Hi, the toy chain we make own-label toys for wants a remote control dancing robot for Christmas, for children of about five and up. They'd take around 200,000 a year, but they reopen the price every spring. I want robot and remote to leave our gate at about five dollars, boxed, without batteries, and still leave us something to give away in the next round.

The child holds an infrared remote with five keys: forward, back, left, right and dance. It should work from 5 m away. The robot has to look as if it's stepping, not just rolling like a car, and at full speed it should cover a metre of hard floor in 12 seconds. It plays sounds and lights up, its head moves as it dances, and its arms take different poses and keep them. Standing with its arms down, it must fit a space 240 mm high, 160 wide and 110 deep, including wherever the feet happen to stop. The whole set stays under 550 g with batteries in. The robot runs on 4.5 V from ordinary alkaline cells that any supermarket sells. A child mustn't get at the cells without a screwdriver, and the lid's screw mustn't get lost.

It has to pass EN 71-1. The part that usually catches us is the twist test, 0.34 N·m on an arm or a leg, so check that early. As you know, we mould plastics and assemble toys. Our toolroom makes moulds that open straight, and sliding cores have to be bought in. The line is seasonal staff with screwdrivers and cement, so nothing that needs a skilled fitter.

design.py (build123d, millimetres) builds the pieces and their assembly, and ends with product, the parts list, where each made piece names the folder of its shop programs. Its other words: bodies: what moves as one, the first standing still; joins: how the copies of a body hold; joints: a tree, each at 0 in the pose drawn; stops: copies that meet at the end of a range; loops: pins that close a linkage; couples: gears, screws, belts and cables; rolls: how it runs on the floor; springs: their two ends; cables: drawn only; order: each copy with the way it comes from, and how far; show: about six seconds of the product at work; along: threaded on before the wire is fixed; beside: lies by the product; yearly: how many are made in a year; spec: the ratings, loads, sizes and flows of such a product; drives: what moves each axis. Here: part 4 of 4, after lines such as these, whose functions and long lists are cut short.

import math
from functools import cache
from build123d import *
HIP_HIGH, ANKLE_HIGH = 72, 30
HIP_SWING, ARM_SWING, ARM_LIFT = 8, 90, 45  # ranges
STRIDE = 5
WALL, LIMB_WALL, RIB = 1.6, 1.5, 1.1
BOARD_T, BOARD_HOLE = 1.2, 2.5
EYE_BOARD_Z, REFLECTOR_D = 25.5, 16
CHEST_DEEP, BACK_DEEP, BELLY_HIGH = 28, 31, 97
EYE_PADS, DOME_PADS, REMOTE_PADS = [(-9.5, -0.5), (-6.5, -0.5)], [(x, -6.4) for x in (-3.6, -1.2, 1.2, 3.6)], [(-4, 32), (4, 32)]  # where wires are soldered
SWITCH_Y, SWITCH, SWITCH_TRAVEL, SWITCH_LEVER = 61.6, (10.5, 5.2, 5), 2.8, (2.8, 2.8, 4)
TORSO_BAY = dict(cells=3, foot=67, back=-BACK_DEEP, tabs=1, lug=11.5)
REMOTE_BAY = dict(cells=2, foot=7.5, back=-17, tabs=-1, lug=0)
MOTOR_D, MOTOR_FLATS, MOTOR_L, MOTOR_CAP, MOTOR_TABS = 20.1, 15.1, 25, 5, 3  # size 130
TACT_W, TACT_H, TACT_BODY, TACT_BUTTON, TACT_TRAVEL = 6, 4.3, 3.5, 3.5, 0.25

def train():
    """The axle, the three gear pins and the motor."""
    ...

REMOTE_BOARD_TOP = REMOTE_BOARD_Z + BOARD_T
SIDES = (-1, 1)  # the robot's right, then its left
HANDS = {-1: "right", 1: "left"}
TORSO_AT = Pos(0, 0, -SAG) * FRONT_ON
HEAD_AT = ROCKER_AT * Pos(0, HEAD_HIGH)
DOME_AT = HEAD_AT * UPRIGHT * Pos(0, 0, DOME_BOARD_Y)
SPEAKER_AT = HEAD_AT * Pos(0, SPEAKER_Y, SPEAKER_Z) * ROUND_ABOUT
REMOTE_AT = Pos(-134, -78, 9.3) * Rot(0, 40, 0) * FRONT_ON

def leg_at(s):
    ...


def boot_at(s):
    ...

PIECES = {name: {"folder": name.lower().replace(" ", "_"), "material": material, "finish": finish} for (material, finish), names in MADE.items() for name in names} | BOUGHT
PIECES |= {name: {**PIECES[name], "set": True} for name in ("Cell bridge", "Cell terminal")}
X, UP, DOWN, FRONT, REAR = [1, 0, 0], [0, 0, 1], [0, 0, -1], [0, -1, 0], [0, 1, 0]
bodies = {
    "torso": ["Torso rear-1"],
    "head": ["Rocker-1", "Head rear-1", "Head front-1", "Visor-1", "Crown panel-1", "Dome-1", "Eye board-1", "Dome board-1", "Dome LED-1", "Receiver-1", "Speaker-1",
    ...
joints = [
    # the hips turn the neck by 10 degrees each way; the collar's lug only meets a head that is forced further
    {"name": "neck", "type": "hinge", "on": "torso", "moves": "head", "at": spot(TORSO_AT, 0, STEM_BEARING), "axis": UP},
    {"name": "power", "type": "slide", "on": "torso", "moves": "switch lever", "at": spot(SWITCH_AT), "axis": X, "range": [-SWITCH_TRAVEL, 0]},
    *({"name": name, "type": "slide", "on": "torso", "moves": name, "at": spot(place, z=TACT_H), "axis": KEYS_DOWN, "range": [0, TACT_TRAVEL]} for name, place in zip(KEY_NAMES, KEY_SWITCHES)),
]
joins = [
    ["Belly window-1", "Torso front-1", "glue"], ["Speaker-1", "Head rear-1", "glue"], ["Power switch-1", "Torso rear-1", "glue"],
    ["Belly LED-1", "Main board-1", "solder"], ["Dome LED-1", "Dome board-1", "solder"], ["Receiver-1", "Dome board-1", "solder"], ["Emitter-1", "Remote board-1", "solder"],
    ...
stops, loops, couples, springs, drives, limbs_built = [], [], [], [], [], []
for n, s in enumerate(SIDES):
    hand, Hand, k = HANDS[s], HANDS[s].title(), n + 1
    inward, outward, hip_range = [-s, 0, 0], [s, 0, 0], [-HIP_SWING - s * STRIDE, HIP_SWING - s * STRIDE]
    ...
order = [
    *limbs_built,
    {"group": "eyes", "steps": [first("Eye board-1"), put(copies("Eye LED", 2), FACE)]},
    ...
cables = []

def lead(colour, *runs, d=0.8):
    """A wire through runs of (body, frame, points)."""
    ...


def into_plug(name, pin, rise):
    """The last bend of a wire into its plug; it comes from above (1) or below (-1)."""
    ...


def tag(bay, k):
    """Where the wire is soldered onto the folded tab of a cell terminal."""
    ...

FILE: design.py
for pin, colour in enumerate(("red", "black")):
    e, (mx, my) = 1 - 2 * pin, train()[4]
    for s in SIDES:
        def inside(points):
            return [(x, y, -s * z) for x, y, z in points]

        to_motor = [(mx + 1, my + e * MOTOR_D / 3, -17), (mx + 5, my + e * MOTOR_D / 3, -17), *([(-2, 24, -13)] if pin == 0 else [(-2, 13, -15), (-1.5, 22.5, -10)]), (-2, 31, -4 + e), (0.6 * e, 37, -1), (0.6 * e, 42, -1)]
        cables.append(lead(colour, (f"{HANDS[s]} boot", boot_at(s), inside(to_motor)),
                           (f"{HANDS[s]} leg", leg_at(s), inside([(0.6 * e - 2, 52, -5), (0.6 * e, 65, -5), (0.6 * e, HIP_HIGH - 0.5, -2.5), (0.6 * e, HIP_HIGH + 1, 4), (0.6 * e, HIP_HIGH + 0.5, 16)])),
                           ("torso", TORSO_AT, [(s * 10.5 - 0.5 * e, HIP_HIGH, 3.5), (s * 11 - 0.6 * e, HIP_HIGH, 9), (s * 15.5 - e, HIP_HIGH + 4.5, 14), *into_plug(HANDS[s], pin, -1)])))
    cables.append(lead(("yellow", "blue")[pin], ("head", SPEAKER_AT, [(1.35 * -e, -8.9, -3.7), (1.35 * -e, -9, -6)]),
                       ("head", HEAD_AT, [(-9 - e * 0.5, -18, -16), (-9, -29, -4 + e * 0.6), (-8.5, -38, -1 + e * 0.6)]),
                       ("torso", TORSO_AT, [(-8.8, 126.5, 1.8 + e * 0.6), (-13.3 - e * 0.6, 122, 7.5), *into_plug("face", pin, 1)])))
    cables.append(lead(("red", "black")[pin], ("head", HEAD_AT, [(*EYE_PADS[pin], EYE_BOARD_Z - BOARD_T), (*EYE_PADS[pin], EYE_BOARD_Z - 4), (-9 - e * 0.5, -14, 12), (-8.5 - e * 0.5, -29, 6), (-6 - e * 0.5, -38, 6)]),
                       ("torso", TORSO_AT, [(-6.8 - e * 0.5, 126.3, 6), (-10.6 - e * 0.6, 122, 10.5), *into_plug("face", pin + 2, 1)])))
for pad, (pin, colour) in enumerate(((0, "red"), (1, "white"), (3, "green"), (4, "black"))):
    (x, y), e = DOME_PADS[pad], pad - 1.5
    cables.append(lead(colour, ("head", DOME_AT, [(x, y, -BOARD_T), (x, y, -5)]), ("head", HEAD_AT, [(8 + e, 5, 6), (8.6, -27, 1.5 - e), (8.3, -38, 1.5 - e)]),
                       ("torso", TORSO_AT, [(8 + e * 0.5, 126.5, 3 - e * 0.9), (12.2 + e, 122, 9 - e * 0.6), *into_plug("dome", pin, 1)])))
plus, minus = tag(TORSO_BAY, 0), tag(TORSO_BAY, 1)
switch_tags = [(k * SWITCH_TRAVEL, SWITCH_Y, WALL - BACK_DEEP + SWITCH[2] + 2.5) for k in (0, 1)]
behind = plus[2] + 0.1  # the supply's leads lie on the back of the bay, and come forward over the right hip plate
cables += [
    lead("red", ("torso", TORSO_AT, [plus, (plus[0] + 0.5, 66, behind), (-11, 62.8, -13), (-5, SWITCH_Y, -15), (-0.6, SWITCH_Y, -18.5), switch_tags[0]])),
    lead("red", ("torso", TORSO_AT, [switch_tags[1], (SWITCH_TRAVEL, SWITCH_Y, -17), (1.5, 62.6, -13.3), (-3, 66.5, behind), (-7, 71.2, behind), (-12.5, 74, behind), (-15, 79.5, behind), (-18, 82.2, behind),
                                     (-20.2, 82.2, -9), (-20.2, 82.2, 6), (-17.5, 80.5, 11), (-10, 80.5, 12.8), *into_plug("supply", 0, -1)])),
    lead("black", ("torso", TORSO_AT, [minus, (minus[0], 114, behind), (12, 104, behind), (0, 100.5, behind), (-11, 98.5, behind), (-16.5, 93.5, behind), (-21, 88, -11.5), (-21.6, 83.2, -7),
                                       (-21.6, 82.2, 6), (-18, 79.2, 12), (-7, 79.4, 13.5), *into_plug("supply", 2, -1)])),
]
for k, colour in enumerate(("red", "black")):  # each with a loop, so that the shells can lie side by side
    (x, y, z), s = tag(REMOTE_BAY, k), 2 * k - 1
    loop = [(11, 11, 2), (13.8, 17, 2.5), (14.5, 35, 2.5), (14.3, 49, 2.5), (11.6, 52, 3), (8.9, 49, 3.5), (9.2, 38, 4.5), (8.2, 33.6, 6.6), (5, 32.2, 6.6)]
    cables.append(lead(colour, ("torso", REMOTE_AT, [(x, y, z), *((s * a, b, c) for a, b, c in loop), (*REMOTE_PADS[k], REMOTE_BOARD_TOP)])))

product = {
    "name": "Infrared dancing toy robot with remote",
    "yearly": 200000,
    "pieces": PIECES,
    "bodies": bodies,
    "joins": joins,
    "joints": joints,
    "stops": stops,
    "loops": loops,
    "couples": couples,
    "springs": springs,
    "drives": drives,
    "rolls": {"along": FRONT, "wheels": [[f"{HANDS[s]} {joint}", f"{name}-{n + 1}"] for n, s in enumerate(SIDES) for joint, name in (("wheel", "Tyre"), ("idler", "Idler"))]},
    "cables": cables,
    "order": order,
    "beside": ["Remote rear-1"],
    "show": [
        {"move": {"dance key": TACT_TRAVEL}, "light": True, "seconds": 0.3},
        {"move": {"dance key": 0, "right hip": HIP_SWING + STRIDE, "roll": 25, "right lift": ARM_LIFT, "left lift": ARM_LIFT}, "seconds": 1},
        {"move": {"right hip": STRIDE - HIP_SWING, "roll": 50, "right lift": 10, "left lift": 10, "right swing": -45, "left swing": 80}, "seconds": 1.2},
        {"move": {"right hip": HIP_SWING + STRIDE, "roll": 75, "right swing": 80, "left swing": -45}, "seconds": 1.2},
        {"move": {"right hip": STRIDE - HIP_SWING, "roll": 40, "right swing": 0, "left swing": 0, "right lift": ARM_LIFT, "left lift": ARM_LIFT}, "seconds": 1.2},
        {"move": {"right hip": 0, "roll": 0, "right lift": 0, "left lift": 0}, "seconds": 1.1},
    ],
    # The load is the torque test of the toy standard EN 71-1, on an arm or a leg at its stop.
    "spec": {"grams": 441, "volts": 4.5, "size": [None, None, 216], "loads": [{"joint": joint, "newton_metres": 0.34} for joint in ("right swing", "right lift", "left swing", "left lift", "right hip")]},
}
